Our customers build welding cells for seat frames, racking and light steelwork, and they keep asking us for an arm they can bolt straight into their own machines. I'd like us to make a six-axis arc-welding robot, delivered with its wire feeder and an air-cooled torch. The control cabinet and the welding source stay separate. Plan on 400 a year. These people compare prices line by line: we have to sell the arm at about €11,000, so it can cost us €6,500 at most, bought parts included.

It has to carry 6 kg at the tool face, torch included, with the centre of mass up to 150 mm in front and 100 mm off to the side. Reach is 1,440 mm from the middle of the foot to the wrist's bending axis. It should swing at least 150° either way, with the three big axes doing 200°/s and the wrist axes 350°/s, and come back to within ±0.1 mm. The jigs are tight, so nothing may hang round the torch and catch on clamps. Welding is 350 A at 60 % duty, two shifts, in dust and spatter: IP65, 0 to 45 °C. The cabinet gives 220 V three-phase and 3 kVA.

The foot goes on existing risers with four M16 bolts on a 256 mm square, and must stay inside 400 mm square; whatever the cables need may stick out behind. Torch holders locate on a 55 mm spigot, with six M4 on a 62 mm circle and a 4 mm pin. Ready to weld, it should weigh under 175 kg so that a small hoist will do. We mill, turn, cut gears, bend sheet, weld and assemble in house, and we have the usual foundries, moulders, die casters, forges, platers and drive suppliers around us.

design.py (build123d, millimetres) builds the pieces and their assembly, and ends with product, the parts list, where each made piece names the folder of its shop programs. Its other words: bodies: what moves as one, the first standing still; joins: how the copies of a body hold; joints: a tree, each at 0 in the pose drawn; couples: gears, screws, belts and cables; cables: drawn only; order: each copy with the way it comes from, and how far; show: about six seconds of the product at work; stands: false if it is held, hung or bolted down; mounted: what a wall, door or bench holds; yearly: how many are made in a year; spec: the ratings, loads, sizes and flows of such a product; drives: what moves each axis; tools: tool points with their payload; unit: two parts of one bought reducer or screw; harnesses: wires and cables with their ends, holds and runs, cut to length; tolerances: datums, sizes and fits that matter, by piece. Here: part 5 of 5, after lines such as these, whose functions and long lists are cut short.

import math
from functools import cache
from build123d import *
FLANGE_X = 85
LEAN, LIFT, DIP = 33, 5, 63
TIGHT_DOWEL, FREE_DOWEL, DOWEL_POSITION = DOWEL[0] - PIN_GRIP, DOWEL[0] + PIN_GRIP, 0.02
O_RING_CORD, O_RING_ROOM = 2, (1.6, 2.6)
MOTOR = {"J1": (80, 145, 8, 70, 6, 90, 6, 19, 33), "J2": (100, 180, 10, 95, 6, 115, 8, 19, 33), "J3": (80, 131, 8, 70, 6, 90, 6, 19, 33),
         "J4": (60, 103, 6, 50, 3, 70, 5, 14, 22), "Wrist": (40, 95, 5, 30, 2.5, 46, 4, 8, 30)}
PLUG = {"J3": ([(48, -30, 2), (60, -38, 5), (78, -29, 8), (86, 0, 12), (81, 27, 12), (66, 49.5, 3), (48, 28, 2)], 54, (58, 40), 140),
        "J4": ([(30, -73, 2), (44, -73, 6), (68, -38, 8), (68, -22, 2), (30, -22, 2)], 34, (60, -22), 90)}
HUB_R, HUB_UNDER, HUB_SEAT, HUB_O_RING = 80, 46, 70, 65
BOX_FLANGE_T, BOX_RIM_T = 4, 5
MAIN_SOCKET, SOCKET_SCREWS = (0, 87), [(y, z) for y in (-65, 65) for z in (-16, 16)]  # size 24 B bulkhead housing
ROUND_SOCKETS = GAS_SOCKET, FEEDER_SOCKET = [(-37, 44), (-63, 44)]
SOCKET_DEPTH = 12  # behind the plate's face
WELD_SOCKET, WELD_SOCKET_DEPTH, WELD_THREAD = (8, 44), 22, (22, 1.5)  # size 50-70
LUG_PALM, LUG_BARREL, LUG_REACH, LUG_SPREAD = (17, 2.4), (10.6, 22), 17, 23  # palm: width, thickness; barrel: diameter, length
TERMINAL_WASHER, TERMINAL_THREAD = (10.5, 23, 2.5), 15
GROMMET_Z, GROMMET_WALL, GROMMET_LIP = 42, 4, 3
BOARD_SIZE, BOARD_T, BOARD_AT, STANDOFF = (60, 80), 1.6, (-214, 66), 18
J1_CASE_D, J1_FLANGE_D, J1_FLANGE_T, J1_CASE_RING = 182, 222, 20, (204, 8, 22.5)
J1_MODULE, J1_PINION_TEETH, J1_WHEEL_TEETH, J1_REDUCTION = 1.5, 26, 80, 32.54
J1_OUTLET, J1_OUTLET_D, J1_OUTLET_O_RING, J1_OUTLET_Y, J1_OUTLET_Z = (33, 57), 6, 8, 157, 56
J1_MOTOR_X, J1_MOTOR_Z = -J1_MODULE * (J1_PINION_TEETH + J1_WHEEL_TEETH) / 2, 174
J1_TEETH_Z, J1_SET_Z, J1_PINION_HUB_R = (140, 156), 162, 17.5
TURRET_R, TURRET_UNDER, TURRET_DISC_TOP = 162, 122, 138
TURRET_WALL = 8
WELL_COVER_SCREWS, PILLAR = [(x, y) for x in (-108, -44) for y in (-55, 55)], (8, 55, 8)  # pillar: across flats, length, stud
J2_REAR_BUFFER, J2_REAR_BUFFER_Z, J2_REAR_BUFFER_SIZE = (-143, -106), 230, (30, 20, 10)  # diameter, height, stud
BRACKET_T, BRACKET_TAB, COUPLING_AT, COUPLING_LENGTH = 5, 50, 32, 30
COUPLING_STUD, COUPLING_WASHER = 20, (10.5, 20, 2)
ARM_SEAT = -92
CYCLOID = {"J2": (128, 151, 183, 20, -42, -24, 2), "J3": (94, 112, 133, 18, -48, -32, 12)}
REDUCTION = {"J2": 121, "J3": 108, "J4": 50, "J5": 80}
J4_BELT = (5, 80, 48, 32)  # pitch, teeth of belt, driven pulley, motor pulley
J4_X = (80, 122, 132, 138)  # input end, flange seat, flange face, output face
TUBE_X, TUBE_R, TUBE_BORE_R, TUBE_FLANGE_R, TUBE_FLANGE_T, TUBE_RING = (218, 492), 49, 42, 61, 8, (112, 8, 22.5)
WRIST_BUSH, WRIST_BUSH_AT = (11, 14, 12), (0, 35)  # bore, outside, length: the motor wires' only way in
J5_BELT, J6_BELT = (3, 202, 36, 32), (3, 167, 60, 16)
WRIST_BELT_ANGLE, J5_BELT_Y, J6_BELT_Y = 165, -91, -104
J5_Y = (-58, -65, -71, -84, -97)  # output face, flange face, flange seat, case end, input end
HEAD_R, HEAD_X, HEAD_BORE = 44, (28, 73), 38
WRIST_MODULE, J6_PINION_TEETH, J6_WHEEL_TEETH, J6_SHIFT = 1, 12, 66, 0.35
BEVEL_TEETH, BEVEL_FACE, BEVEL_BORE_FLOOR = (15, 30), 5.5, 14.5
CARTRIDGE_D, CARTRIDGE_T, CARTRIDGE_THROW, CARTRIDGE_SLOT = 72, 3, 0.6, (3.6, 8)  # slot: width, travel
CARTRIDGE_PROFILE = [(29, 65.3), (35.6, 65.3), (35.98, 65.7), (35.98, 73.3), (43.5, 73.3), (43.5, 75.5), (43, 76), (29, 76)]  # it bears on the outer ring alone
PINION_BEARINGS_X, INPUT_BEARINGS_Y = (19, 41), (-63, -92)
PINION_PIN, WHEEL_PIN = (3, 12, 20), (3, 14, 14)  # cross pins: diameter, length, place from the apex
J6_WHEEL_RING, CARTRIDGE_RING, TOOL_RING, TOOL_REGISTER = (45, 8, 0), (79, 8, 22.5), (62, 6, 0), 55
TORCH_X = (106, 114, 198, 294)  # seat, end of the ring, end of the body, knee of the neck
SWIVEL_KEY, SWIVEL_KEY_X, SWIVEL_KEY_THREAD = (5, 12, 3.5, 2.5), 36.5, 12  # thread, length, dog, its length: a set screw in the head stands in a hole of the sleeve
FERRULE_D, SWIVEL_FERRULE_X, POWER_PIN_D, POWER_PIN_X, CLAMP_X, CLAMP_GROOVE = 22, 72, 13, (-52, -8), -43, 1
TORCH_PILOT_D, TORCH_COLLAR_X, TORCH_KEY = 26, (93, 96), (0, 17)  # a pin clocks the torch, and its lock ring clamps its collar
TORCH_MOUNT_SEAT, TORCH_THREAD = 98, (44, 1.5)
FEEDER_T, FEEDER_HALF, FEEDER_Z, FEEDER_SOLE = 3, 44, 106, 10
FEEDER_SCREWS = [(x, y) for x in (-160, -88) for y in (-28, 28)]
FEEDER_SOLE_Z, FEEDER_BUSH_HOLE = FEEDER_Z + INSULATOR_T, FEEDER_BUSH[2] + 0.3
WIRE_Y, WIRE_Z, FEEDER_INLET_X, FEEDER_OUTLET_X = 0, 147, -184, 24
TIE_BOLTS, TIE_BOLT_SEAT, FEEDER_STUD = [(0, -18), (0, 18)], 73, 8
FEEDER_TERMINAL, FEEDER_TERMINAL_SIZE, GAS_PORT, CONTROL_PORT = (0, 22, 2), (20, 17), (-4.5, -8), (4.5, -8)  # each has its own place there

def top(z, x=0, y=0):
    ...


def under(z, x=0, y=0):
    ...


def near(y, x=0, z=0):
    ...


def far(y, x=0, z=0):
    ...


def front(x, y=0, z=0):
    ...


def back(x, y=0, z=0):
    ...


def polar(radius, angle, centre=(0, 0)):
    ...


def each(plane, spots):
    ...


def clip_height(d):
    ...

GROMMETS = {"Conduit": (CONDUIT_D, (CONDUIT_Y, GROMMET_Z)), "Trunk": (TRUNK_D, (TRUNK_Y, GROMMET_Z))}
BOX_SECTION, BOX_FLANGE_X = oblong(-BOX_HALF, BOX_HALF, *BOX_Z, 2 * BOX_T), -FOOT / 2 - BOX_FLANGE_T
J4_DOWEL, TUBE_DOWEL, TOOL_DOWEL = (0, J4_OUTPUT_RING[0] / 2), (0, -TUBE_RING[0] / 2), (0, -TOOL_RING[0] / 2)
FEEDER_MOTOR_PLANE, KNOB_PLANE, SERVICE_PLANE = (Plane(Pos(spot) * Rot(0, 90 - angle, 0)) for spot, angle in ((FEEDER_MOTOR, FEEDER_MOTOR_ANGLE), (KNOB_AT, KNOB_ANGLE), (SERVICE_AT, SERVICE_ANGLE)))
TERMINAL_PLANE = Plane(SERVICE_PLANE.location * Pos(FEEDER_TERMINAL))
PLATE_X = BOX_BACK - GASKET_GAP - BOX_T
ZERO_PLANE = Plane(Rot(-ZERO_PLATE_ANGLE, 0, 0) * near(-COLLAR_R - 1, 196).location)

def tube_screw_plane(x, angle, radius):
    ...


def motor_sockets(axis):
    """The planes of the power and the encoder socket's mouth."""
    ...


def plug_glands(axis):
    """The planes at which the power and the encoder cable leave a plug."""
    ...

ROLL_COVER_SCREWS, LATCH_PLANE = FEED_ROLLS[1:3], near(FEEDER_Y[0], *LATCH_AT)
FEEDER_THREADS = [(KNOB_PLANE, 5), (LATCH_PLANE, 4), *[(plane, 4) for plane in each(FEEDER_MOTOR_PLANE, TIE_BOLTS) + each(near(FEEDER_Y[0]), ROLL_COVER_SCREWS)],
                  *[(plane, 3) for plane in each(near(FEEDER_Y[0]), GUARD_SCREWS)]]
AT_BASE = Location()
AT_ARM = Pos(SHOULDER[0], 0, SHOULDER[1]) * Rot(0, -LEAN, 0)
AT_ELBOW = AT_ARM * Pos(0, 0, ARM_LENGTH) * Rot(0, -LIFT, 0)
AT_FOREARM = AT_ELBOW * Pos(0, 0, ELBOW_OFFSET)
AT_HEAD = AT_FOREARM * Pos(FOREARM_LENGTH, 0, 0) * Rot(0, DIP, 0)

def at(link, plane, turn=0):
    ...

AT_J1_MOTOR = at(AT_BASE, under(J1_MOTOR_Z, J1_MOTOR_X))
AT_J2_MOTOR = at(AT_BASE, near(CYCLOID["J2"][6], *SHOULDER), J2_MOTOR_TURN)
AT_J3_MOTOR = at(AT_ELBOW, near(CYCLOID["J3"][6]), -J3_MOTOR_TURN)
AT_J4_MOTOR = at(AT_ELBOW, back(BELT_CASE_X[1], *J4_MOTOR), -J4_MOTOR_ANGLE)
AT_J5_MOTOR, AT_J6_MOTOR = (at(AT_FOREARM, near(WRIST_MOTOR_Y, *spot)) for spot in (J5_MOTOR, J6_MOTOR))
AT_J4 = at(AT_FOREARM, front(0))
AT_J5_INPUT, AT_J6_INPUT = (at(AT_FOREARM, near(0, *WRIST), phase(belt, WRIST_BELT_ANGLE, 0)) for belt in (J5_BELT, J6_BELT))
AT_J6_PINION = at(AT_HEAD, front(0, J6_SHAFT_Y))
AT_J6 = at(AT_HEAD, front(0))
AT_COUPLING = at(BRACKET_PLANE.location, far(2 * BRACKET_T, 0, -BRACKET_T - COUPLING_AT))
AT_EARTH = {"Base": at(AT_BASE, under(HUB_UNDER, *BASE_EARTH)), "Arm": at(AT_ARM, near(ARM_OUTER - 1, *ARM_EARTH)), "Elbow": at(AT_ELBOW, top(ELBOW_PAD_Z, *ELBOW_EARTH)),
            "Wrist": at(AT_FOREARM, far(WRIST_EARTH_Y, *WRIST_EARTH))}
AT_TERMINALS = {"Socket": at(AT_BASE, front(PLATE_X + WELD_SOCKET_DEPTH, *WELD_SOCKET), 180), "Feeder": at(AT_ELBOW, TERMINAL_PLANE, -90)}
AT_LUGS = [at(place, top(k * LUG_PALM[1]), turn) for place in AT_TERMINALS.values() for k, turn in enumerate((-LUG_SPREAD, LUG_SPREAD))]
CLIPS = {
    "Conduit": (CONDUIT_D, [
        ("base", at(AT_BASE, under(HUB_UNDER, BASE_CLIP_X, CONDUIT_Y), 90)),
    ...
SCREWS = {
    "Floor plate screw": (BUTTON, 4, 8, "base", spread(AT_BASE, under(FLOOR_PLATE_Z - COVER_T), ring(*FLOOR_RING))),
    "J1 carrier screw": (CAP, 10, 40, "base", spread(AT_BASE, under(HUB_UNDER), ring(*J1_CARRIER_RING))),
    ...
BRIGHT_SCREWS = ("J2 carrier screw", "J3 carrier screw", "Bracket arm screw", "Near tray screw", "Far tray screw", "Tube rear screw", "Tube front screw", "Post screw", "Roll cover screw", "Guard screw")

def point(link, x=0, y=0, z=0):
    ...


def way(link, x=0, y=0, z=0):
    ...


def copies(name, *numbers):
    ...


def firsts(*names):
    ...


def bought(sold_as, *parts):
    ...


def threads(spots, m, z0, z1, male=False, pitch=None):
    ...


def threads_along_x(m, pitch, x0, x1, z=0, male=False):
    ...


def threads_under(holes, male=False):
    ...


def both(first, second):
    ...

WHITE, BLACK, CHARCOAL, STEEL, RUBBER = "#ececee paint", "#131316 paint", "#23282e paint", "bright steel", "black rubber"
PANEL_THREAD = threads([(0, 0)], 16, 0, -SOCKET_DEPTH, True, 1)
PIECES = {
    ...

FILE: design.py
    **{f"{axis} belt": {"bought": f"timing belt HTD {belt[0]}M, {belt[0]} mm pitch, 9 wide, endless, {belt[0] * belt[1]} long, {belt[1]} teeth", "material": "rubber", "finish": RUBBER, "grams": 12, "flexible": True}
       for axis, belt in (("J4", J4_BELT), ("J5", J5_BELT), ("J6", J6_BELT))},
    **{k: v for name, teeth, grams in (("Bevel pinion", BEVEL_TEETH[0], 11), ("Bevel wheel", BEVEL_TEETH[1], 26))
       for k, v in bought(f"bevel gear of a lapped pair, module {WRIST_MODULE}, {teeth} teeth, 2 to 1, teeth case-hardened, hub bored and reamed for a cross pin", (name, "hardened steel", STEEL, grams)).items()},
    **{name: {"bought": f"ISO2338 {d}x{length}"} for name, (d, length, _) in (("Bevel pinion pin", PINION_PIN), ("Bevel wheel pin", WHEEL_PIN))},
    **{f"{name} bearing {side} ring": {"bought": f"BEARING {size}"} for name, size in (("Shaft", 608), ("Input", 688)) for side in ("outer", "inner")},
    **bought("precision shim 8 x 12, chosen from 0.3 to 0.7 in steps of 0.02", ("Mesh shim", "spring steel", STEEL, 0.25)),
    **bought("precision shim 16 x 22, chosen from 0.3 to 0.7 in steps of 0.02", ("Seat shim", "spring steel", STEEL, 0.7)),
    **bought("hardened dowel pin 4 m6 x 10, steel, ISO 8734", ("Dowel", "hardened steel, 60 HRC", "ground steel", 1)),
    **{name: {"bought": f"CLINCH M{m}"} for name, m in (("Socket clinch nut", 4), ("Clinch nut", 5), ("Tray clinch nut", 6))},
    "Bracket nut": {"bought": "ISO7040 M8"}, "Coupling nut": {"bought": "ISO4035 M10"}, "Coupling washer": {"bought": "ISO7089 M10"}, "Feeder washer": {"bought": "ISO7089 M6"},
    **bought("sealed ball bearing 61818-2RS, 90 x 115 x 13", ("J4 bearing outer ring", "bearing steel", STEEL, 170), ("J4 bearing inner ring", "bearing steel", STEEL, 110)),
    **bought("sealed slim crossed roller bearing 50 x 66 x 8, 5.1 kN", ("J6 bearing outer ring", "bearing steel", STEEL, 50), ("J6 bearing inner ring", "bearing steel", STEEL, 30)),
    **bought("rotary shaft seal 55 x 72 x 8, type A, nbr", ("J1 lip seal", "rubber", RUBBER, 30)),
    **bought("rotary shaft seal 50 x 58 x 4, type G, nbr", ("J4 lip seal", "rubber", RUBBER, 4.5)),
    **bought("rotary shaft seal 45 x 52 x 4, type G, nbr", ("J6 lip seal", "rubber", RUBBER, 4)),
    **bought("sealing end cap 32 x 5, nbr", ("End cap", "rubber", "grey rubber", 5)),
    **{name: {"bought": f"ORING {bore}x{O_RING_CORD}"} for name, bore in (("J1 hub O-ring", HUB_O_RING), ("J1 case O-ring", J1_CASE_D), ("J2 case O-ring", CYCLOID["J2"][1]), ("J3 case O-ring", CYCLOID["J3"][1]),
                                                                          ("Motor O-ring", MOTOR["J1"][3]), ("J2 motor O-ring", MOTOR["J2"][3]), ("J1 outlet O-ring", J1_OUTLET_O_RING))},
    **{k: v for name, (d, _) in GROMMETS.items() for k, v in bought(f"sealing grommet, epdm, bore {d}, hole {d + 2 * GROMMET_WALL}, wall {BOX_FLANGE_T}", (f"{name} grommet", "rubber", RUBBER, 4)).items()},
    **{k: v for side, length in (("Near", 153), ("Far", 249))
       for k, v in bought(f"edge protector strip, epdm, U-section for a wall of {TURRET_WALL}, {length} long", (f"{side} edge guard", "rubber", RUBBER, round(0.036 * length, 1))).items()},
    **bought("sealing sleeve grommet, silicone, bore 11, hole 14", ("Wrist grommet", "silicone", RUBBER, 1)),
    **bought("screw plug VSTI M8x1 ED, steel, with its captive ring, hexagon socket 4", ("Grease plug", "steel", "zinc steel", 5, threads([(0, 0)], 8, 0, -8, True, 1))),
    **bought("screw plug VSTI M10x1 ED, steel, with its captive ring, hexagon socket 5", ("J1 outlet plug", "steel", "blackened steel", 8, threads([(0, 0)], 10, 0, -8, True, 1))),
    **bought("stop buffer 30 x 16 x 12, polyurethane on a steel core", ("Stop buffer", "steel", RUBBER, 18)),
    **bought("cylindrical stop buffer 30 x 20, type D with stud M8 x 10, polyurethane 90 Shore A", ("J2 rear buffer", "polyurethane", RUBBER, 30, threads([(0, 0)], 8, 0, -J2_REAR_BUFFER_SIZE[2], True))),
    **bought("round stop buffer 22 x 49, polyurethane on a steel core", ("J3 stop buffer", "steel", RUBBER, 85)),
    **{k: v for name, (d, _) in CLIPS.items() for k, v in bought(f"cushioned steel loop clamp for a bundle of {d}, hole 5.3", (f"{name} clip", "zinc steel", "zinc steel", 7), (f"{name} clip liner", "rubber", RUBBER, 2, {"flexible": True})).items()},
    **bought("heavy-duty modular socket, size 24 B bulkhead housing with lever and seal, 36 crimp contacts 16 A 500 V, 42 signal contacts in screened modules, and PE", ("Main socket", "aluminium", "grey paint", 380)),
    **bought("insulated welding cable panel socket 50-70, 400 A, with M10 terminal thread",
             ("Welding socket", "brass", "brass", 115, both(threads([(0, 0)], WELD_THREAD[0], -8, -WELD_SOCKET_DEPTH, True, WELD_THREAD[1]), threads([(0, 0)], 10, -WELD_SOCKET_DEPTH, TERMINAL_THREAD - WELD_SOCKET_DEPTH))),
             ("Insulating bush", "bakelite", "black plastic", 30)),
    **bought("rear insulator of the welding panel socket 50-70", ("Insulating washer", "bakelite", "black plastic", 5)),
    **bought("thin brass nut M22x1.5, 27 across flats", ("Welding socket nut", "brass", "brass", 12, threads([(0, 0)], WELD_THREAD[0], 0, 6, pitch=WELD_THREAD[1]))),
    **bought("tubular crimp lug, 90 degrees, 35 mm2, hole 10.5, tinned copper, with black shrink sleeve", ("Welding lug", "copper", "black plastic", 15)),
    **bought("conical spring washer DIN6796 10, drawn flat as tightened", ("Terminal washer", "spring steel", "blackened steel", 6.5)),
    **bought("bulkhead push-in union for 6 mm hose", ("Gas union", "brass", "nickel", 30, PANEL_THREAD)),
    **bought("sealed circular panel socket, 16 mm, 6 poles 5 A", ("Feeder socket", "zinc", "nickel", 20, PANEL_THREAD)),
    **bought("panel nut M16x1, 19 across flats", ("Panel nut", "brass", "nickel", 4, threads([(0, 0)], 16, 0, 4, pitch=1))),
    **bought("serrated lock washer DIN6798 A 5.3", ("Earth lock washer", "spring steel", "zinc steel", 0.3)),
    **bought("brass board pillar, 18 long, tapped M3 right through", ("Standoff", "brass", "brass", 3, threads([(0, 0)], 3, 0, STANDOFF))),
    **bought("hexagon spacer pillar, zinc-plated steel, 55 long, 8 across flats, M5 stud and M5 hole",
             ("Cover pillar", "steel", "zinc steel", 24, both(threads([(0, 0)], 5, 0, -PILLAR[2], True), threads([(0, 0)], 5, PILLAR[1], PILLAR[1] - PILLAR[2])))),
    **bought("quick coupling for welding wire conduit, M10", ("Wire coupling", "steel", "blackened steel", 45, threads([(0, 0)], 10, 0, -COUPLING_STUD, True))),
    **bought("insulating flanged bush, polyamide, 10.2 x 14 x 7.5, flange 24 x 3", ("Coupling insulating bush", "PA6-GF30", "black plastic", 2.2)),
    **bought("insulating washer, polyamide, 14.2 x 24 x 3", ("Coupling insulating washer", "PA6-GF30", "black plastic", 1.2)),
    **bought("air-cooled through-arm MIG/MAG robot torch 350 A with collision sensor, insulated flange and rotary contacts for current, gas and sensor", ("Torch shank", "PPS-GF40", "black plastic", 70),
             ("Torch lock ring", "aluminium", "aluminium", 60, threads([(0, 0)], TORCH_THREAD[0], TORCH_X[0] + 0.5, TORCH_COLLAR_X[1] + 1.5, True, TORCH_THREAD[1])),
             ("Torch body", "PA6-GF30", "#1d2228 plastic", 620), ("Torch neck", "copper", "#3a3634 plastic", 170), ("Gas nozzle", "copper", "chrome", 50), ("Contact tip", "copper", "copper", 25)),
    **bought("four-roll robot wire feeder 24 V 80 W with gas valve and insulated foot",
             ("Feeder frame", "aluminium", "aluminium", 1200, threads_under([(p, 6, FEEDER_SOLE) for p in each(under(FEEDER_SOLE_Z), FEEDER_SCREWS)] + [(*hole, FEEDER_STUD + 1) for hole in FEEDER_THREADS]
                                                                            + [(TERMINAL_PLANE.offset(-FEEDER_TERMINAL[2]), FEEDER_TERMINAL_SIZE[0], FEEDER_TERMINAL_SIZE[1] - FEEDER_TERMINAL[2])])),
             ("Feeder motor", "steel", CHARCOAL, 1100), ("Tension knob", "PA6", "black plastic", 25, threads([(0, 0)], 5, 0, -FEEDER_STUD, male=True)),
             ("Feeder outlet", "brass", "brass", 175, both(threads_along_x(20, 1.5, POWER_PIN_X[1], -18, male=True), threads([(CLAMP_X, 0)], 8, 27, POWER_PIN_D / 2))),
             ("Feeder terminal", "brass", "brass", 36, both(threads([(0, 0)], 10, 0, -TERMINAL_THREAD), threads_under([(Plane.XY, *FEEDER_TERMINAL_SIZE)], male=True))),
             ("Feed roll", "hardened steel", STEEL, 52), ("Pressure arm", "aluminium", CHARCOAL, 30), ("Roll cover", "aluminium", "#77797e paint", 42),
             ("Cover latch", "aluminium", "aluminium", 8, threads_under([(LATCH_PLANE, 4, FEEDER_STUD)], male=True)), ("Feeder guard", "aluminium", WHITE, 56),
             ("Feeder insulating plate", "phenolic laminate", "black plastic", 18)),
    **bought("insulating flanged bush, phenolic, 6.2 x 9 x 4.5, flange 16 x 4", ("Feeder insulating bush", "phenolic laminate", "black plastic", 1.2)),
    **bought("insulating boot of the feeder's torch socket, with two sensor contacts", ("Outlet boot", "PA6", "black plastic", 32, threads([(0, 0)], 20, -18, POWER_PIN_X[1], pitch=1.5))),
    **bought("power pin of the torch cable, 350 A, with gas way and sensor rings, crimped on by the cable's maker", ("Power pin", "brass", "brass", 135)),
    **bought("swivel connector of the torch cable, 350 A, with sensor rings and insulating guide sleeve, crimped on by the cable's maker", ("Swivel sleeve", "PPS-GF40", "black plastic", 24), ("Swivel pin", "brass", "brass", 66)),
    **bought("dog point set screw DIN 915, 5 x 12, steel 45H", ("Swivel set screw", "steel", "blackened steel", 1.4, threads([(0, 0)], SWIVEL_KEY[0], SWIVEL_KEY[1] - SWIVEL_KEY[3], 0, True))),
    # Every screw but the earth studs goes in with thread-locking compound, which also seals the threads that run into a gear room; it is no piece
    **{name: {"bought": f"{standard} M{m}x{length}", "finish": "zinc steel" if name in BRIGHT_SCREWS else "blackened steel"} for name, (standard, m, length, _, _) in SCREWS.items()},
}


def clip(name, k):
    return [f"{name} clip-{k}", f"{name} clip liner-{k}"]


def shaft_bearing(k):
    return [f"Shaft bearing outer ring-{k}", f"Shaft bearing inner ring-{k}"]


TORCH = firsts("Torch shank", "Torch lock ring", "Torch body", "Torch neck", "Gas nozzle", "Contact tip")
FEEDER = firsts("Feeder frame", "Feeder insulating plate", "Feeder terminal", "Feeder motor", "Tension knob", "Feeder outlet", "Feeder guard", "Roll cover", "Cover latch", "Pressure arm") + copies("Feed roll", 1, 2, 3, 4)
BODIES = {
    "base": firsts("Base", "J1 reducer carrier", "Guard tube"),
    "turret": firsts("Turret", "J1 reducer case", "J1 case O-ring", "J1 lip seal", "J1 motor", "Turret cover", "Well cover", "Wire bracket foot", "Wire bracket arm", "J2 reducer case", "J2 case O-ring", "J2 motor", "J2 rear buffer",
                     "Wire coupling", "Coupling insulating bush", "Coupling insulating washer", "Coupling washer", "Coupling nut", "Near edge guard", "Far edge guard")
    + firsts("Motor O-ring", "J2 motor O-ring") + copies("Cover pillar", 1, 2, 3, 4) + copies("Grease plug", 1, 2, 3) + copies("Clinch nut", 1, 2) + copies("Bracket nut", 1, 2, 3) + ["Stop buffer-1"],
    "lower arm": firsts("Lower arm", "J2 reducer carrier", "J3 reducer carrier", "Arm cover") + ["Earth lock washer-2", "Stop buffer-2"],
    "elbow": firsts("Elbow housing", "J3 reducer case", "J3 case O-ring", "J3 motor", "J3 plug", "J4 plug", "J3 stop buffer", "Elbow hood", "Clip post", "J4 reducer case", "J4 motor", "J4 motor plate", "J4 belt",
                    "Belt gasket", "Belt cover", "Guide sleeve", "J4 bearing outer ring", "Feeder foot", "Feeder tray", "Outlet boot", "Power pin") + FEEDER
    + copies("Feeder insulating bush", 1, 2, 3, 4) + copies("Feeder washer", 1, 2, 3, 4)
    + copies("Grease plug", 4, 5) + copies("Tray clinch nut", 1, 2, 3, 4) + copies("Welding lug", 3, 4) + ["Motor O-ring-2", "Clinch nut-3", "Earth lock washer-3", "Terminal washer-2"],
    "forearm": firsts("Forearm tube", "Collar", "J4 lip seal", "J4 reducer output", "J4 bearing inner ring", "Zero plate", "Wrist body", "Name plate", "Wrist gasket", "Wrist cover", "Motor box gasket", "Motor box cover",
                      "J5 belt", "J6 belt", "J5 reducer case", "Wrist grommet") + copies("Tube cover", 1, 2) + copies("Wrist motor", 1, 2) + copies("Wrist motor plate", 1, 2) + copies("Dowel", 1, 2, 3) + ["Earth lock washer-4"],
    "head": firsts("Wrist head", "J5 reducer output", "End cap", "Seat shim", "Backing ring", "J6 lip seal", "J6 bearing outer ring", "Bearing cartridge", "Swivel sleeve", "Swivel pin", "Swivel set screw") + copies("Shaft bearing outer ring", 1, 2, 3)
    + copies("Grease plug", 6, 7) + ["Dowel-4"],
    "flange": firsts("Tool flange", "J6 bearing inner ring", "J6 gear wheel", "Torch mount") + TORCH + ["Dowel-5"],
    "J1 centre gear": firsts("J1 centre gear"),
    "J1 rotor": firsts("J1 rotor", "J1 pinion"),
    "J2 rotor": firsts("J2 rotor", "J2 input gear"),
    "J3 rotor": firsts("J3 rotor", "J3 input gear"),
    "J4 input": firsts("J4 wave generator", "J4 pulley"),
    "J4 rotor": firsts("J4 rotor", "J4 motor pulley"),
    "J5 input": firsts("J5 wave generator", "J5 pulley", "Input bearing outer ring"),
    "J5 rotor": firsts("Wrist rotor", "J5 motor pulley"),
    "J6 pinion": firsts("J6 pinion shaft", "Bevel wheel", "Bevel wheel pin", "Bearing spacer", "Mesh shim") + copies("Shaft bearing inner ring", 1, 2),
    "J6 input": firsts("J6 input shaft", "Bevel pinion", "Bevel pinion pin", "J6 pulley", "Input bearing inner ring") + ["Shaft bearing inner ring-3", "Mesh shim-2"],
    "J6 rotor": ["Wrist rotor-2", "J6 motor pulley-1"],
}
for screw_name, (*_, owner, _) in SCREWS.items():
    BODIES[owner] += copies(screw_name)
for clip_name, (_, fitted) in CLIPS.items():
    for number, (owner, _) in enumerate(fitted, 1):
        BODIES[owner] += clip(clip_name, number)


def hinge(name, on_body, moves, place, travel=None):
    return {"name": name, "type": "hinge", "on": on_body, "moves": moves, "at": point(place), "axis": way(place, z=1), **({"range": travel} if travel else {})}


def put(pieces, direction=None, travel=60):
    pieces = [pieces] if isinstance(pieces, str) else pieces
    return {"put": pieces, "from": direction, "travel": travel} if direction else {"put": pieces}


def drive_in(name, *numbers):
    _, _, length, _, places = SCREWS[name]
    return put(copies(name, *numbers), way(places[numbers[0] - 1 if numbers else 0], z=1), length + 30)


def drive_along_tube(name):
    """These screws are laid beside the forearm tube, from above and from below, and then run in."""
    _, _, length, _, (place, *_) = SCREWS[name]
    return [{"put": copies(name, *numbers), "path": [way(place, z=length + 4), way(place, y=aside)]} for numbers, aside in (((1, 2, 3, 4), 100), ((5, 6, 7, 8), -100))]


def fit_belt(axis):
    # An endless belt is hooked over the motor's flanged pulley, slid onto the plain one, and tensioned before the plate's screws are tightened
    return {"put": [f"{axis} belt-1"], "in_place": "wound"}


def fit_clip(name, k, screw, number):
    # A clip is spread, closed round its bundle and then set down
    return [put(clip(name, k), way(CLIPS[name][1][k - 1][1], z=1), 25), drive_in(screw, number)]


def fit_well_clip(name, k, number, to_window):
    """These clips go in through the well's far window."""
    return [{"put": clip(name, k), "path": [[0, 10, 0], to_window, [0, 250, 0]]}, drive_in("Well clip screw", number)]


def fit_lugs(name, k):
    out = way(AT_TERMINALS[name], z=1)
    return [*[put(piece, out, 40) for piece in copies("Welding lug", 2 * k - 1, 2 * k) + copies("Terminal washer", k)], drive_in(f"{name} terminal screw")]


def group(name, *steps):
    return {"group": name, "steps": list(steps)}

UP, DOWN, NEAR, FAR, REAR, AHEAD = [0, 0, 1], [0, 0, -1], [0, -1, 0], [0, 1, 0], [-1, 0, 0], [1, 0, 0]
OUTWARD, INWARD, ABOVE, TIP, ROOT = way(AT_FOREARM, 1), way(AT_FOREARM, -1), way(AT_FOREARM, z=1), way(AT_HEAD, 1), way(AT_HEAD, -1)
ORDER = [
    put("Base-1"), put("Harness liner-1", UP, 90), put("Guard tube-1", UP, 140), put(firsts("J1 hub O-ring", "J1 outlet O-ring"), UP, 130), put("J1 outlet plug-1", FAR),  # the base is bolted on an open trestle, which leaves its underside free
    group("turret", put("Turret-1"), put("Near edge guard-1", NEAR, 30), put("Far edge guard-1", FAR, 30), put("J1 lip seal-1", DOWN), put("J1 case O-ring-1", DOWN),
          put(firsts("J1 reducer case", "J1 reducer carrier", "J1 centre gear"), DOWN), drive_in("J1 case screw")),
    put("@turret", UP, 140), drive_in("J1 carrier screw"),
    group("J1 motor", put(firsts("J1 motor", "J1 rotor")), put("J1 pinion-1", DOWN), drive_in("J1 pinion set screw")),
    put(copies("Cover pillar", 1, 2, 3, 4), UP, 120), put("Motor O-ring-1", UP, 200), put("@J1 motor", UP, 380), drive_in("J1 motor screw"),
    put("J2 case O-ring-1", NEAR), put(firsts("J2 reducer case", "J2 reducer carrier"), NEAR, 120), drive_in("J2 case screw"),
    group("J2 motor", put(firsts("J2 motor", "J2 rotor")), put("J2 input gear-1", NEAR), drive_in("J2 input screw")),
    put("J2 motor O-ring-1", FAR, 80), put("@J2 motor", FAR, 160), drive_in("J2 motor screw"), put(copies("Grease plug", 1, 2, 3), FAR, 200),
    put("Stop buffer-1", NEAR), drive_in("J2 buffer screw"), put("J2 rear buffer-1", UP),
    put("Lower arm-1", NEAR, 100), drive_in("J2 carrier screw"), put("Stop buffer-2", FAR), drive_in("Arm buffer screw"),
    group("J4 motor", put(firsts("J4 motor", "J4 rotor")), put("J4 motor plate-1", INWARD), drive_in("J4 motor screw"), put("J4 motor pulley-1", INWARD), drive_in("J4 motor set screw")),
    group("elbow", put("Elbow housing-1"), put("J3 case O-ring-1", NEAR), put(firsts("J3 reducer case", "J3 reducer carrier"), NEAR, 90), drive_in("J3 case screw"),
          put(firsts("J4 reducer case", "J4 reducer output", "J4 wave generator"), OUTWARD, 130), drive_in("J4 case screw"), put("J4 pulley-1", INWARD), drive_in("J4 pulley screw")),
    put("@elbow", FAR, 80), drive_in("J3 carrier screw"),
    put("@J4 motor", INWARD, 160), drive_in("J4 plate screw"), fit_belt("J4"),
    group("belt cover", put("Belt cover-1"), put("Clinch nut-3", OUTWARD)),
    put("Belt gasket-1", INWARD, 20), put("@belt cover", INWARD, 20), drive_in("Belt cover screw"),
    group("J3 motor", put(firsts("J3 motor", "J3 rotor")), put("J3 input gear-1", NEAR), drive_in("J3 input screw")),
    put("Motor O-ring-2", FAR), put("@J3 motor", FAR, 220), drive_in("J3 motor screw"), put(copies("Grease plug", 4, 5), FAR, 160),
    put("J3 stop buffer-1", NEAR), drive_in("J3 buffer screw"),
    group("collar", put("Collar-1"), put(["J4 lip seal-1", "Dowel-1"], INWARD), put("Dowel-2", OUTWARD)), group("wrist body", put("Wrist body-1"), put(["Dowel-3", "Wrist grommet-1"], INWARD)),
    put(firsts("J4 bearing outer ring", "J4 bearing inner ring"), OUTWARD), put("@collar", OUTWARD, 80), drive_in("Collar screw"), put("Zero plate-1", way(at(AT_FOREARM, ZERO_PLANE), z=1)),
    put("Guide sleeve-1", INWARD, 110), drive_in("Sleeve screw"),  # the seal centres it before its screws are tightened
    put("Forearm tube-1", OUTWARD), *drive_along_tube("Tube rear screw"), put("@wrist body", OUTWARD), *drive_along_tube("Tube front screw"), put("Name plate-1", NEAR),
    group("J6 input", put("J6 input shaft-1"), put("Bevel pinion-1", FAR), put("Bevel pinion pin-1", way(AT_J6_INPUT, y=1), 20), put("Mesh shim-2", NEAR), put(shaft_bearing(3), NEAR)),
    group("J5 reducer", put(firsts("J5 reducer case", "J5 reducer output", "J5 wave generator")), put(firsts("Input bearing outer ring", "Input bearing inner ring"), NEAR),
          put("@J6 input", FAR, 80), put("J5 pulley-1", NEAR), drive_in("J5 pulley set screw")),
    put("@J5 reducer", FAR, 80), drive_in("J5 case screw"),
    group("J6 pinion", put("J6 pinion shaft-1"), put(shaft_bearing(2), ROOT), put("Bearing spacer-1", ROOT), put(shaft_bearing(1), ROOT), put("Mesh shim-1", ROOT),
          put("Bevel wheel-1", ROOT), put("Bevel wheel pin-1", way(AT_J6_PINION, y=1), 30)),
    group("flange", put("J6 gear wheel-1"), put("Backing ring-1", TIP), put(firsts("J6 bearing outer ring", "J6 bearing inner ring"), TIP), put("Bearing cartridge-1", TIP),
          put("Tool flange-1", TIP), drive_in("J6 wheel screw"), put("Dowel-5", TIP)),
    group("head", put("Wrist head-1"), put("Dowel-4", NEAR), put("Seat shim-1", ROOT, 110), put("@J6 pinion", ROOT, 110), put("End cap-1", ROOT), put("J6 lip seal-1", TIP), put("@flange", TIP), drive_in("Cartridge screw"),
          put(copies("Grease plug", 6, 7), FAR)),
    put("@head", FAR), drive_in("Head screw"),
    group("J5 motor", put(["Wrist motor-1", "Wrist rotor-1"]), put("Wrist motor plate-1", NEAR), drive_in("J5 motor screw"), put("J5 motor pulley-1", NEAR), drive_in("J5 motor set screw")),
    group("J6 motor", put(["Wrist motor-2", "Wrist rotor-2"]), put("Wrist motor plate-2", NEAR), drive_in("J6 motor screw"), put("J6 motor pulley-1", NEAR), drive_in("J6 motor set screw")),
    put("@J5 motor", NEAR, 140), put("@J6 motor", NEAR, 140), drive_in("Wrist plate screw"), fit_belt("J5"),
    put("J6 pulley-1", NEAR), drive_in("J6 pulley set screw"), fit_belt("J6"),
    put("Wrist gasket-1", NEAR), put("Wrist cover-1", NEAR), drive_in("Wrist cover screw"),
    group("weldment", put("Box flange-1"), put("Connector box-1", REAR), put("Box rim-1", REAR)),
    group("board", put("Battery board-1"), put(copies("Standoff", 1, 2, 3, 4), FAR, 30), drive_in("Board screw")),
    group("box", put("@weldment"), put(firsts("Conduit grommet", "Trunk grommet"), AHEAD, 30), {"put": ["@board"], "path": [[0, -14, 0], [-90, 0, 0]]}, drive_in("Standoff screw")),
    group("J1 stop", put("J1 stop-1"), put("Stop pad-1", NEAR), put("Stop pad-2", FAR)),
    put("@J1 stop", REAR), put("@box", REAR), drive_in("Box screw"),
    put("Earth lock washer-1", DOWN), drive_in("Base earth stud"), put("Earth lock washer-2", NEAR), drive_in("Arm earth stud"), put("Earth lock washer-3", ABOVE), drive_in("Elbow earth stud"),
    put("Earth lock washer-4", FAR), drive_in("Wrist earth stud"),
    *fit_well_clip("Trunk", 2, 1, [22, 0, 0]), *fit_well_clip("Branch", 1, 2, [0, 0, 20]), *fit_clip("Lead", 2, "Turret clip screw", 5), *fit_clip("Bundle", 1, "Turret clip screw", 4),
    *fit_clip("Bundle", 2, "Arm clip screw", 3), *fit_clip("Bundle", 3, "Arm clip screw", 4), *fit_clip("Bundle", 4, "Elbow clip screw", 1), *fit_clip("Lead", 1, "Lead clip screw", 1),
    put("J3 plug-1", way(AT_J3_MOTOR, 1), 20), drive_in("J3 plug screw"), put("J4 plug-1", way(AT_J4_MOTOR, 1), 20), drive_in("J4 plug screw"),
    put("Motor box gasket-1", FAR), put("Motor box cover-1", FAR), drive_in("Motor box screw"),
    put(copies("Tube cover", 1, 2), way(at(AT_FOREARM, tube_screw_plane(0, 0, 0)), z=1)), drive_in("Tube cover near screw"), drive_in("Tube cover far screw"),
    group("turret cover", put("Turret cover-1"), put(copies("Clinch nut", 1, 2), FAR)),
    put("@turret cover", NEAR), drive_in("Turret cover screw"), put("Arm cover-1", NEAR), drive_in("Arm cover screw"),
    group("feeder foot", put("Feeder foot-1"), put(copies("Tray clinch nut", 1, 2), FAR, 30), put(copies("Tray clinch nut", 3, 4), NEAR, 30)),
    put("@feeder foot", ABOVE), drive_in("Feeder foot screw"),
    group("feeder", put("Feeder tray-1"), put(FEEDER, ABOVE), drive_in("Feeder tie bolt"), drive_in("Roll cover screw"), drive_in("Guard screw"),  # these come fitted in the feeder
          *[put(copies(piece, 1, 2, 3, 4), way(AT_ELBOW, z=-1), 30) for piece in ("Feeder insulating bush", "Feeder washer")], drive_in("Feeder screw"), put("Outlet boot-1", OUTWARD)),
    put("@feeder", ABOVE), drive_in("Near tray screw"), drive_in("Far tray screw"), *fit_lugs("Feeder", 2),
    put("Power pin-1", OUTWARD, 600), drive_in("Power pin set screw"), put(firsts("Swivel sleeve", "Swivel pin"), TIP), put("Swivel set screw-1", FAR),
    put("Torch mount-1", TIP), drive_in("Torch mount screw"), put(TORCH, TIP),
    put("Elbow hood-1", ABOVE, 160), drive_in("Hood side screw"), drive_in("Hood top screw"), put("Clip post-1", NEAR), *fit_clip("Conduit", 7, "Post screw", 1),
    *[step for k in (1, 2, 3) for step in fit_clip("Conduit", k + 1, "Turret clip screw", k)], *fit_clip("Conduit", 5, "Arm clip screw", 1), *fit_clip("Conduit", 6, "Arm clip screw", 2),
    group("wire bracket", put("Wire bracket foot-1"), put("Wire bracket arm-1", FAR), drive_in("Bracket arm screw"), put(copies("Bracket nut", 1, 2, 3), FAR),
          *[put(piece, way(AT_COUPLING, z=1)) for piece in firsts("Coupling insulating bush", "Wire coupling")],
          *[put(piece, way(AT_COUPLING, z=-1)) for piece in firsts("Coupling insulating washer", "Coupling washer", "Coupling nut")]),
    put("@wire bracket", FAR), drive_in("Bracket foot screw"),
    group("sockets", put("Connector plate-1"), put(copies("Socket clinch nut", 1, 2, 3, 4), AHEAD),
          put("Main socket-1", REAR), drive_in("Socket screw"), put(firsts("Gas union", "Feeder socket"), REAR), put(copies("Panel nut", 1, 2), AHEAD),
          put(firsts("Welding socket", "Insulating bush"), REAR), put("Insulating washer-1", AHEAD), put("Welding socket nut-1", AHEAD), *fit_lugs("Socket", 1)),
    put("Connector gasket-1", REAR), put("@sockets", REAR), drive_in("Connector plate screw"),
    *fit_clip("Conduit", 1, "Base clip screw", 1), *fit_clip("Trunk", 1, "Base clip screw", 2),
    put("Hatch gasket-1", FAR), put("Battery hatch-1", FAR), drive_in("Hatch screw"),
    put("Floor plate-1", DOWN), drive_in("Floor plate screw"), {"put": ["Well cover-1"], "path": [[-10, 0, 0], [0, 0, 10], [-200, 0, 0]]}, drive_in("Well cover screw"),
]


# ======== Wiring

def held(name, k):
    d, fitted = CLIPS[name]
    return {"by": f"{name} clip liner-{k}", "at": point(fitted[k - 1][1], z=clip_height(d)), "along": way(fitted[k - 1][1], y=1)}


def sealed(name):
    """The bundle is drawn back through its grommet as the connector plate is closed."""
    return {"by": f"{name} grommet-1", "at": [BOX_FLANGE_X + BOX_FLANGE_T / 2, *GROMMETS[name][1]], "along": AHEAD, "after": "Connector plate screw-1"}


def fork(link, spot, along):
    return {"at": point(link, *spot), "along": way(link, *along)}


def led(link, *spots):
    return [point(link, *spot) for spot in spots]


def end(copy, by, place, angled=None, **more):
    out = way(place, z=1)
    sides = {"exit": angled, "row": list(Vector(out).cross(Vector(angled)))} if angled else {"row": way(place, 1)}
    return {"on": copy, "by": by, "at": point(place), "out": out, **sides, **more}


def sleeved(*via, cover="sleeve"):
    return {"via": list(via), "cover": cover}


GREY, WELDING_LEAD = "grey sleeve", "35 mm2 silicone black"
WELDING_AMPS = 270  # what 350 A at 60 % duty comes to without end; two leads share it
# motor, its size and place, the way the leads leave an angled plug, phase wire, amps
SERVOS = {
    "J1": ("J1 motor-1", "J1", AT_J1_MOTOR, None, "AWG18", 5),
    "J2": ("J2 motor-1", "J2", AT_J2_MOTOR, None, "AWG16", 7),
    "J3": ("J3 motor-1", "J3", AT_J3_MOTOR, None, "AWG20", 4),
    "J4": ("J4 motor-1", "J4", AT_J4_MOTOR, None, "AWG24", 1.6),
    "J5": ("Wrist motor-1", "Wrist", AT_J5_MOTOR, OUTWARD, "AWG24", 1),
    "J6": ("Wrist motor-2", "Wrist", AT_J6_MOTOR, INWARD, "AWG24", 1),
}
# The power wires lie loose through the joints. Behind their last clip, those of the four open motors go on in a round jacket, on which the plug's gland seals.
JACKETS = {  # cores, diameter, body, where the jacket begins
    "J1": ("4x0.75 + 2x0.14", 6.7, "turret", fork(AT_BASE, (43, -58, 199), (1, 0.4, 0.3))),
    "J2": ("4x1.5 + 2x0.14", 7.6, "turret", fork(AT_BASE, (107, 85, 198), (1, -0.15, 0.8))),
    "J3": ("4x0.5 + 2x0.14", 6.2, "elbow", fork(AT_ELBOW, (50, 75, 76), (0.2, 0.5, -1))),
    "J4": ("4x0.25 + 2x0.14", 5.4, "elbow", fork(AT_ELBOW, (48, 80, 82), (-0.1, 1, -0.2))),
}
POWER_PINS = [("U", "red"), ("V", "white"), ("W", "blue"), ("PE", "green-yellow"), ("BRAKE+", "brown"), ("BRAKE-", "grey")]
ENCODER_PINS = [("5V", "red"), ("0V", "black"), ("SD+", "blue"), ("SD-", "violet"), ("BAT+", "orange"), ("BAT-", "brown"), ("SCREEN", "grey")]
servo_ends, servo_wires, servo_cables = {}, [], []
for number, (axis_name, (motor_copy, motor_size, motor_place, lead_way, gauge, amps)) in enumerate(SERVOS.items()):
    plugs = ("Micro-Fit 2x3", "DF11 2x4") if motor_size == "Wrist" else ("M17 7", "M12 8")  # only the wrist's stand in a sealed room
    for k, kind in enumerate(("power", "encoder")):
        servo_ends[f"{axis_name} {kind}"] = (end(motor_copy, plugs[k], at(motor_place, plug_glands(motor_size)[k]), drawn=f"{axis_name} plug-1") if motor_size in PLUG else
                                             end(motor_copy, plugs[k], at(motor_place, motor_sockets(motor_size)[k]), lead_way, fitted_in_place=motor_size == "Wrist"))
        servo_ends[f"{axis_name} {kind}"]["keyed"] = "by a marker sleeve with its axis number"
    power, signal = len(POWER_PINS) * number, len(POWER_PINS) * len(SERVOS) + len(ENCODER_PINS) * number
    cores = [(f"{axis_name} {net}", pin, colour, *((gauge, amps * (pin < 4)) if pin < 5 else ("AWG26", 0.6))) for pin, (net, colour) in enumerate(POWER_PINS, 1)]
    tail = f"{axis_name} {'jacket' if axis_name in JACKETS else 'power'}"
    servo_wires += [[net, f"X1.{power + pin}", f"{tail}.{pin}", f"{size} flex {colour}", load] for net, pin, colour, size, load in cores]
    if axis_name in JACKETS:
        make_up, jacket_d, owner, mouth = JACKETS[axis_name]
        servo_ends[tail] = {"by": "strip", "body": owner, **mouth}
        servo_cables.append({"kind": f"{make_up} PUR cable", "d": jacket_d, "from": tail, "to": f"{axis_name} power",
                             "cores": [[net, str(pin), str(pin), f"{colour} {size}", load] for net, pin, colour, size, load in cores]})
    servo_cables.append({"kind": "7x0.14 screened robot cable, twisted pairs", "d": 4.4, "from": "X1", "to": f"{axis_name} encoder",  # the seventh core is the screen's drain wire
                         "cores": [[f"{axis_name} {net}", str(signal + pin), str(pin), colour, 0.1] for pin, (net, colour) in enumerate(ENCODER_PINS, 1)]})
    servo_wires += [["GND>" * (pin == 2) + f"{axis_name} {net}", f"battery.{2 * number + pin}", f"X1.{signal + 4 + pin}", f"AWG26 flex {colour}", 0.001] for pin, (net, colour) in enumerate(ENCODER_PINS[4:6], 1)]
servo_wires += [["PE", start, f"{link} earth.1", "AWG16 flex green-yellow", 0] for start, link in (("X1.PE", "base"), ("X1.PE", "arm"), ("arm earth.1", "elbow"), ("elbow earth.1", "wrist"))]

# Two bundles pass J1, the motors' trunk and the welding conduit. Each lies loose and greased in its own spatter-proof sleeve, and is clipped on the base and on the turret.
# The trunk rises to the top of the turret's well before it bends, which spreads the turn, and branches only behind its clip there.
MOTOR_HARNESS = {
    "name": "Motor harness", "after": "Box screw-1",
    "ends": {"X1": end("Connector plate-1", "heavy-duty 79", at(AT_BASE, front(PLATE_X + SOCKET_DEPTH, *MAIN_SOCKET)), drawn="Main socket-1", amps=16, mm2=4, fitted_in_place=True),  # 78 contacts and PE
             "battery": {"board": "Battery board-1", "ref": "J1"}, **servo_ends,
             **{f"{link.lower()} earth": {"on": f"{link} earth stud-1", "by": "ring M5", "at": point(place), "out": out, "row": way(place, z=1)}
                for (link, place), out in zip(AT_EARTH.items(), (REAR, way(AT_ARM, z=-1), OUTWARD, INWARD))}},
    "holds": {"box": sealed("Trunk"), "trunk": held("Trunk", 1), "well": held("Trunk", 2), "branch": held("Branch", 1), "column": held("Lead", 2), "leads": held("Lead", 1),
              **{f"arm {k}": held("Bundle", k) for k in (1, 2, 3, 4)},
              "wrist": {"by": "Wrist grommet-1", **fork(AT_FOREARM, (TUBE_X[1] + WRIST_BUSH[2] / 2, *WRIST_BUSH_AT), (1, 0, 0))}},
    "runs": [
        ["X1", 90, "box"], ["box", 55, "trunk"],
        ["battery", 130, [-196, 30, 90], "X1"],
        ["box", 150, [-150, 10, 22], [-150, -30, 20], [-135, -44, 34], "base earth"],
        ["arm 2", 142, *led(AT_ARM, (-30, -158, 180), (-56, -155, 222)), "arm earth"],
        ["arm 4", 92, *led(AT_ELBOW, (42, -44, 86), (26, -54, 84)), "elbow earth"],
        sleeved("trunk", 540, [-92, 27, 30], [-61, 15, 20], [-31, 1, 19], [1, -12, 33], [13, -7, 65], [13, 1, 104], [0, 13, 164], [-4, 27, 215], [-8, 42, 265], [-12, 14, 308], [-14, -38, 304], "well"),
        sleeved("well", 71, [-8, -59, 210], "branch"),
        sleeved("branch", 300, [70, -60, 192], [102, -24, 208], [82, 14, 234], [38, 44, 240], [26, 65, 229], [35, 84, 208], [59, 86, 195], "column"),
        *[sleeved(last_clip, 24, f"{axis} jacket", cover="shrink") for axis, last_clip in zip(JACKETS, ("branch", "column", "leads", "leads"))],
        ["J1 jacket", 118, [72, -28, 218], "J1 power"],
        ["branch", 160, [60, -62, 206], [76, -37, 236], [55, -7, 260], "J1 encoder"],
        ["J2 jacket", 79, "J2 power"],
        ["column", 130, [130, 105, 222], "J2 encoder"],
        sleeved("well", 134, [-22, -62, 212], [-26, -85, 196], [-10, -104, 199], "arm 1"),
        sleeved("arm 1", 360, [40, -122, 254], [66, -158, 295], [82, -164, 354], [68, -162, 415], "arm 2", 286, "arm 3",
                330, *led(AT_ARM, (-22, -160, 475), (-20, -160, 530), (4, -160, 580), (50, -138, 622)), "arm 4", cover=GREY),
        sleeved("arm 4", 128, *led(AT_ELBOW, (44, -15, 90), (45, 25, 98)), "leads"),
        ["J3 jacket", 68, "J3 power"],
        ["leads", 95, "J3 encoder"],
        ["J4 jacket", 114, *led(AT_ELBOW, (50, 125, 80)), "J4 power"],
        ["leads", 126, *led(AT_ELBOW, (49, 100, 70), (58, 128, 65)), "J4 encoder"],
        sleeved("arm 4", 665, *led(AT_ELBOW, (36, -28, 96), (30, -6, 118)), *led(AT_FOREARM, (62, 6, -16), (140, 14, -8), (320, 22, 14), (450, 4, 32)), "wrist", cover=GREY),
        ["wrist", 105, *led(AT_FOREARM, (530, 8, 35), (558, 28, 40)), "J5 power"],
        ["wrist", 175, *led(AT_FOREARM, (535, 14, 35), (574, 38, 42), (578, 36, 72)), "J5 encoder"],
        ["wrist", 100, *led(AT_FOREARM, (535, 8, 35)), "J6 power"],
        ["wrist", 110, *led(AT_FOREARM, (528, 12, 35), (550, 34, 48)), "J6 encoder"],
        ["wrist", 145, *led(AT_FOREARM, (518, 14, 35), (516, 38, 55), (530, 40, 88)), "wrist earth"]],
    "wires": servo_wires, "cables": servo_cables}

AT_SERVICE, AT_OUTLET, AT_TAIL = at(AT_ELBOW, SERVICE_PLANE), at(AT_ELBOW, front(FEEDER_OUTLET_X, WIRE_Y, WIRE_Z)), at(AT_HEAD, back(SWIVEL_FERRULE_X))
SENSOR_CORES = [("SENSOR+", "white", 0.02), ("SENSOR-", "yellow", 0.02)]
CONTROL_CORES = [("FEED+", "red", 3.3), ("FEED-", "black", 3.3), ("VALVE+", "brown", 0.3), ("VALVE-", "blue", 0.3), *SENSOR_CORES]
WELDING_HARNESS = {  # hose and control wires bear the welding leads' heat; the wires lie loose, as a cable of them wouldn't bear J1's twist
    "name": "Welding conduit", "after": "Clip post-1",
    "ends": {**{name: end(copy, by, at(AT_BASE, front(PLATE_X + depth, *spot)), pitch=2) for name, copy, by, spot, depth in (
        ("gas in", "Gas union-1", "fitting", GAS_SOCKET, SOCKET_DEPTH), ("control in", "Feeder socket-1", "solder", FEEDER_SOCKET, SOCKET_DEPTH))},
             **{name: end("Feeder frame-1", by, AT_SERVICE * Pos(spot), pitch=2) for name, by, spot in (("gas", "fitting", GAS_PORT), ("control", "screw", CONTROL_PORT))},
             **{f"lug {k}": end(terminal, "ring M10", place * Pos(LUG_REACH, 0, LUG_BARREL[1]), drawn=f"Welding lug-{k}", mm2=35)
                for k, (terminal, place) in enumerate(zip(firsts("Welding socket", "Welding socket", "Feeder terminal", "Feeder terminal"), AT_LUGS), 1)}},
    "holds": {"box": sealed("Conduit"), **{f"clip {k}": held("Conduit", k) for k in range(1, 8)}, "feeder": fork(AT_SERVICE, (0, 3, 50), (0, 0, 1))},
    "runs": [
        ["lug 1", 32, "box"], ["lug 2", 30, "box"], ["gas in", 73, "box"], ["control in", 105, "box"], ["box", 55, "clip 1"],
        sleeved("clip 1", 760, [-88, -26, 26], [-52, -74, 18], [0, -96, 15], [42, -68, 15], [32, -24, 18], [6, 0, 46], [-4, 7, 100],
                [-7, 5, 172], [-10, 28, 232], [8, 66, 262], [4, 112, 254], [-36, 122, 224], [-80, 100, 208], "clip 2"),
        sleeved("clip 2", 355, [-185, 78, 195], [-224, 15, 177], [-230, -70, 174], [-212, -134, 174], "clip 3", 151, [-70, -140, 160], "clip 4",
                425, [31, -158, 221], [71, -182, 261], [93, -188, 312], [86, -188, 364], [56, -188, 415], "clip 5", 245, "clip 6",
                320, *led(AT_ARM, (-38, -200, 480), (-36, -210, 526), (-14, -210, 565), (24, -202, 603)), "clip 7",
                365, *led(AT_ELBOW, (100, -180, 170), (84, -136, 212), (48, -92, 242), (-5, -35, 266), (-48, 2, 264)), "feeder"),
        ["feeder", 28, "lug 3"], ["feeder", 25, "lug 4"], sleeved("feeder", 54, "gas"), sleeved("feeder", 50, "control")],
    "wires": [*[["WELD+", f"lug {k}.1", f"lug {k + 2}.1", WELDING_LEAD, WELDING_AMPS / 2] for k in (1, 2)],
              *[[net, f"control in.{pin}", f"control.{pin}", f"0.5 mm2 silicone {colour}", load] for pin, (net, colour, load) in enumerate(CONTROL_CORES, 1)]],
    "cables": [{"kind": "PTFE hose 6x4", "d": 6, "from": "gas in", "to": "gas"}]}

# The through-arm torch cable is concentric: the welding wire's steel spiral lies in the gas tube, and the copper is laid round that. It ends on the swivel, so J6 doesn't twist it.
TORCH_HARNESS = {
    "name": "Torch cable", "after": "Swivel pin-1",
    "ends": {"feeder": end("Power pin-1", "lead", AT_OUTLET, pitch=2), "torch": end("Swivel pin-1", "lead", AT_TAIL, pitch=2)},
    "runs": [sleeved("feeder", 836, *led(AT_FOREARM, (140, -5, 3), (330, -10, -20), (480, 0, -20), (620, 0, -6), (715, 0, 18), (765, 0, 6)), "torch")],
    "wires": [["WELD+", "feeder.1", "torch.1", "70 mm2 silicone black", WELDING_AMPS],
              *[[net, f"feeder.{pin}", f"torch.{pin}", f"0.5 mm2 silicone {colour}", load] for pin, (net, colour, load) in enumerate(SENSOR_CORES, 2)]],
    "cables": [{"kind": "PTFE hose 6x4", "d": 6, "from": "feeder", "to": "torch"}]}

# The welding wire's conduit is 1370 long, as its ends part by up to 1140
WIRE_WAY = [point(AT_COUPLING, z=COUPLING_LENGTH), [-335, 185, 587], [-503, 400, 627], [-660, 480, 590], [-754, 400, 590], [-744, 290, 670], [-617, 95, 747], [-508, 28, 795], point(AT_ELBOW, FEEDER_INLET_X, WIRE_Y, WIRE_Z)]
WIRE_HEADINGS = [way(AT_COUPLING, z=1), *[list((Vector(b) - Vector(a)).normalized()) for a, b in zip(WIRE_WAY, WIRE_WAY[2:])], OUTWARD]
WIRE_LINKS = ["turret"] * 3 + ["lower arm"] * 3 + ["elbow"] * 3  # it hangs free between its ends

product = {
    "name": "Six-axis hollow-wrist welding robot arm",
    "yearly": 400,
    "pieces": PIECES,
    "bodies": BODIES,
    "joins": [["Guard tube-1", "Base-1", "press"], ["J1 lip seal-1", "Turret-1", "press"], ["J4 lip seal-1", "Collar-1", "press"], ["J6 lip seal-1", "Wrist head-1", "press"], ["End cap-1", "Wrist head-1", "press"],  # seals and cap are thin rubber on a steel insert, 0.3 over their bores
              ["Bevel pinion pin-1", "J6 input shaft-1", "press"], ["Bevel wheel pin-1", "J6 pinion shaft-1", "press"], ["Shaft bearing inner ring-3", "J6 input shaft-1", "press"],
              *[[f"Dowel-{k}", seat, "press"] for k, seat in enumerate(firsts("Collar", "Collar", "Wrist body", "Wrist head", "Tool flange"), 1)],
              ["Connector box-1", "Box flange-1", "weld"], ["Box rim-1", "Connector box-1", "weld"],  # TIG, all round
              *[[f"Clinch nut-{k}", cover, "press"] for k, cover in enumerate(firsts("Turret cover", "Turret cover", "Belt cover"), 1)],
              *[[f"{name} clinch nut-{k + 1}", f"{sheet}-1", "press"] for name, sheet, count in (("Socket", "Connector plate", 4), ("Tray", "Feeder foot", 4)) for k in range(count)],
              # Retaining compound holds these thin rings, which a press fit would pinch. The J4 bearing's outer ring floats in its bore.
              ["J4 bearing inner ring-1", "Collar-1", "glue"], ["Input bearing outer ring-1", "J5 wave generator-1", "glue"],
              *[[f"Shaft bearing outer ring-{k}", seat, "glue"] for k, seat in enumerate(firsts("Wrist head", "Wrist head", "J5 reducer output"), 1)],
              ["Zero plate-1", "Collar-1", "glue"], ["Name plate-1", "Wrist body-1", "glue"], ["Wrist grommet-1", "Wrist body-1", "glue"],
              ["Stop pad-1", "J1 stop-1", "glue"], ["Stop pad-2", "J1 stop-1", "glue"]],  # with primer and polyurethane adhesive; the pads have room to bulge above and below
    # Buffers stop J1, J2 and J3 both ways. The wrist's limits are the controller's, which also keeps J3 above 77 degrees down unless J4 is within 15 degrees of zero.
    "joints": [
        hinge("J1", "base", "turret", at(AT_BASE, top(TURRET_UNDER)), [-170, 170]),
        hinge("J2", "turret", "lower arm", at(AT_ARM, far(ARM_SEAT)), [LEAN - 90, LEAN + 155]),
        hinge("J3", "lower arm", "elbow", at(AT_ELBOW, near(ARM_SEAT)), [-86 - LIFT, 155 - LIFT]),
        hinge("J4", "elbow", "forearm", at(AT_J4, top(J4_X[3])), [-155, 155]),
        hinge("J5", "forearm", "head", at(AT_HEAD, near(J5_Y[0])), [DIP - 132, DIP + 134]),
        hinge("J6", "head", "flange", at(AT_J6, top(HEAD_X[1])), [-220, 220]),
        *[hinge(name, link, name, place) for name, link, place in (
            ("J1 centre gear", "turret", at(AT_BASE, top(J1_TEETH_Z[0]))), ("J1 rotor", "turret", at(AT_BASE, top(J1_MOTOR_Z, J1_MOTOR_X))), ("J2 rotor", "turret", AT_J2_MOTOR), ("J3 rotor", "elbow", AT_J3_MOTOR),
            ("J4 input", "elbow", at(AT_J4, top(J4_X[0]))), ("J4 rotor", "elbow", AT_J4_MOTOR), ("J5 input", "forearm", at(AT_HEAD, near(J5_BELT_Y))), ("J5 rotor", "forearm", AT_J5_MOTOR),
            ("J6 pinion", "head", AT_J6_PINION), ("J6 input", "head", at(AT_HEAD, near(INPUT_BEARINGS_Y[0]))), ("J6 rotor", "forearm", AT_J6_MOTOR))]],
    "couples": [
        {"follows": "J1 centre gear", "drive": "J1", "ratio": -J1_REDUCTION, "between": firsts("J1 centre gear", "J1 reducer carrier"), "unit": True},
        {"follows": "J1 rotor", "drive": "J1 centre gear", "ratio": -J1_WHEEL_TEETH / J1_PINION_TEETH, "between": firsts("J1 pinion", "J1 centre gear")},
        *[{"follows": f"{axis} rotor", "drive": axis, "ratio": -REDUCTION[axis], "between": firsts(f"{axis} input gear", f"{axis} reducer carrier"), "unit": True} for axis in ("J2", "J3")],
        *[{"follows": f"{axis} input", "drive": axis, "ratio": -REDUCTION[axis], "between": firsts(f"{axis} wave generator", f"{axis} reducer output"), "unit": True} for axis in ("J4", "J5")],
        {"follows": "J6 pinion", "drive": "J6", "ratio": -J6_WHEEL_TEETH / J6_PINION_TEETH, "between": firsts("J6 pinion shaft", "J6 gear wheel")},
        {"follows": "J6 input", "drive": "J6 pinion", "ratio": -BEVEL_TEETH[1] / BEVEL_TEETH[0], "between": firsts("Bevel pinion", "Bevel wheel")},
        # The J6 belt passes J5, so the J6 rotor also turns 3.75 degrees for each degree of J5
        *[{"follows": f"{axis} rotor", "drive": f"{axis} input", "between": firsts(f"{axis} motor pulley", f"{axis} pulley"), "belt": f"{axis} belt-1"} for axis in ("J4", "J5", "J6")]],
    "drives": [
        {"joint": "J1", "by": firsts("J1 motor", "J1 rotor"), "rated": 270, "peak": 800, "speed": 240, "brake": True},
        {"joint": "J2", "by": firsts("J2 motor", "J2 rotor"), "rated": 490, "peak": 1400, "speed": 240, "brake": True},
        {"joint": "J3", "by": firsts("J3 motor", "J3 rotor"), "rated": 215, "peak": 600, "speed": 260, "brake": True},
        {"joint": "J4", "by": firsts("J4 motor", "J4 rotor"), "rated": 33, "peak": 90, "speed": 400, "brake": True},
        {"joint": "J5", "by": ["Wrist motor-1", "Wrist rotor-1"], "rated": 19, "peak": 43, "speed": 400, "brake": True},
        {"joint": "J6", "by": ["Wrist motor-2", "Wrist rotor-2"], "rated": 11, "peak": 22, "speed": 700, "brake": True, "with": "J5"}],
    "tools": [{"on": "Tool flange-1", "at": point(AT_HEAD, FLANGE_X), "payload_kg": 6}],
    "tolerances": {"Wrist head": {"features": [{"at": [HEAD_X[1] - 3, CARTRIDGE_D / 2, CARTRIDGE_THROW], "size": "H7"}]},
                   "Bearing cartridge": {"features": [{"at": [CARTRIDGE_PROFILE[2][0], 0, HEAD_X[1] - 3], "size": "js7"}]},
                   **{name: {"datums": [[*polar(TOOL_RING[0] / 2, 30), FLANGE_X], [TOOL_REGISTER / 2, 0, FLANGE_X + 1]], "features": [{"at": [*TOOL_DOWEL, FLANGE_X + depth], "position": DOWEL_POSITION}]}
                      for name, depth in (("Tool flange", -3), ("Torch mount", 3))}},
    "order": ORDER,
    "harnesses": [MOTOR_HARNESS, WELDING_HARNESS, TORCH_HARNESS],
    # Supplies, all from the controller cabinet and the welding source, which stand apart:
    #   220 V three-phase from one servo drive for each motor: J1 5 A, J2 7 A, J3 4 A, J4 1.6 A, J5 and J6 1 A, three times that for seconds;
    #     U, V, W and PE of the motor harness, on the main socket. The cabinet's stop button cuts the drives and drops the brakes.
    #   Protective earth: from the main socket's PE contact to the studs on base, lower arm, elbow and wrist body, and through the J1 and J2 motors' flanges to the turret.
    #   24 V, 0.6 A at most for each brake, from that drive's brake relay: the BRAKE pair of the motor harness.
    #   5 V, 0.1 A for each encoder, and its RS-485 pair to that drive's feedback input: one cable for each axis, whose screen has a contact at each end.
    #   3.6 V, 0.1 mA for each encoder's turn counter, from the two fused lithium cells of the battery board, through the same cables.
    #   Welding current of 350 A at 60 % duty, 24 V 3.3 A for the feeder's motor, 24 V 0.3 A for its gas valve, and the gas: the welding conduit.
    #   24 V, 20 mA through the torch's collision sensor, which opens the cabinet's stop circuit: the SENSOR pair of torch cable and welding conduit, joined in the feeder.
    "cables": [{"d": 11, "finish": RUBBER, "through": [list(stop) for stop in zip(WIRE_LINKS, WIRE_WAY, WIRE_HEADINGS)]}],
    "show": [
        {"move": {"J1": -35, "J2": 50, "J3": -28, "J4": 30, "J5": 35, "J6": -40}, "seconds": 1.6},
        {"move": {"J1": 0, "J2": 38, "J3": -42, "J4": 0, "J5": 45, "J6": 0}, "seconds": 1.2, "steady": True},
        {"move": {"J1": 35, "J2": 50, "J3": -28, "J4": -30, "J5": 35, "J6": 40}, "seconds": 1.2, "steady": True},
        {"move": {"J1": 40, "J2": 58, "J3": -12, "J4": -50, "J5": 0, "J6": 190}, "seconds": 1},
        {"move": {"J1": 0, "J2": 0, "J3": 0, "J4": 0, "J5": 0, "J6": 0}, "seconds": 1.5}],
    "stands": False,
    "mounted": ["Base-1"],
    "spec": {"grams": 157000, "volts": 220, "watts": 3000, "ip": 65, "celsius": [0, 45],
             "loads": [{"on": "Feeder tray-1", "newtons": 100, "way": DOWN}]},
}
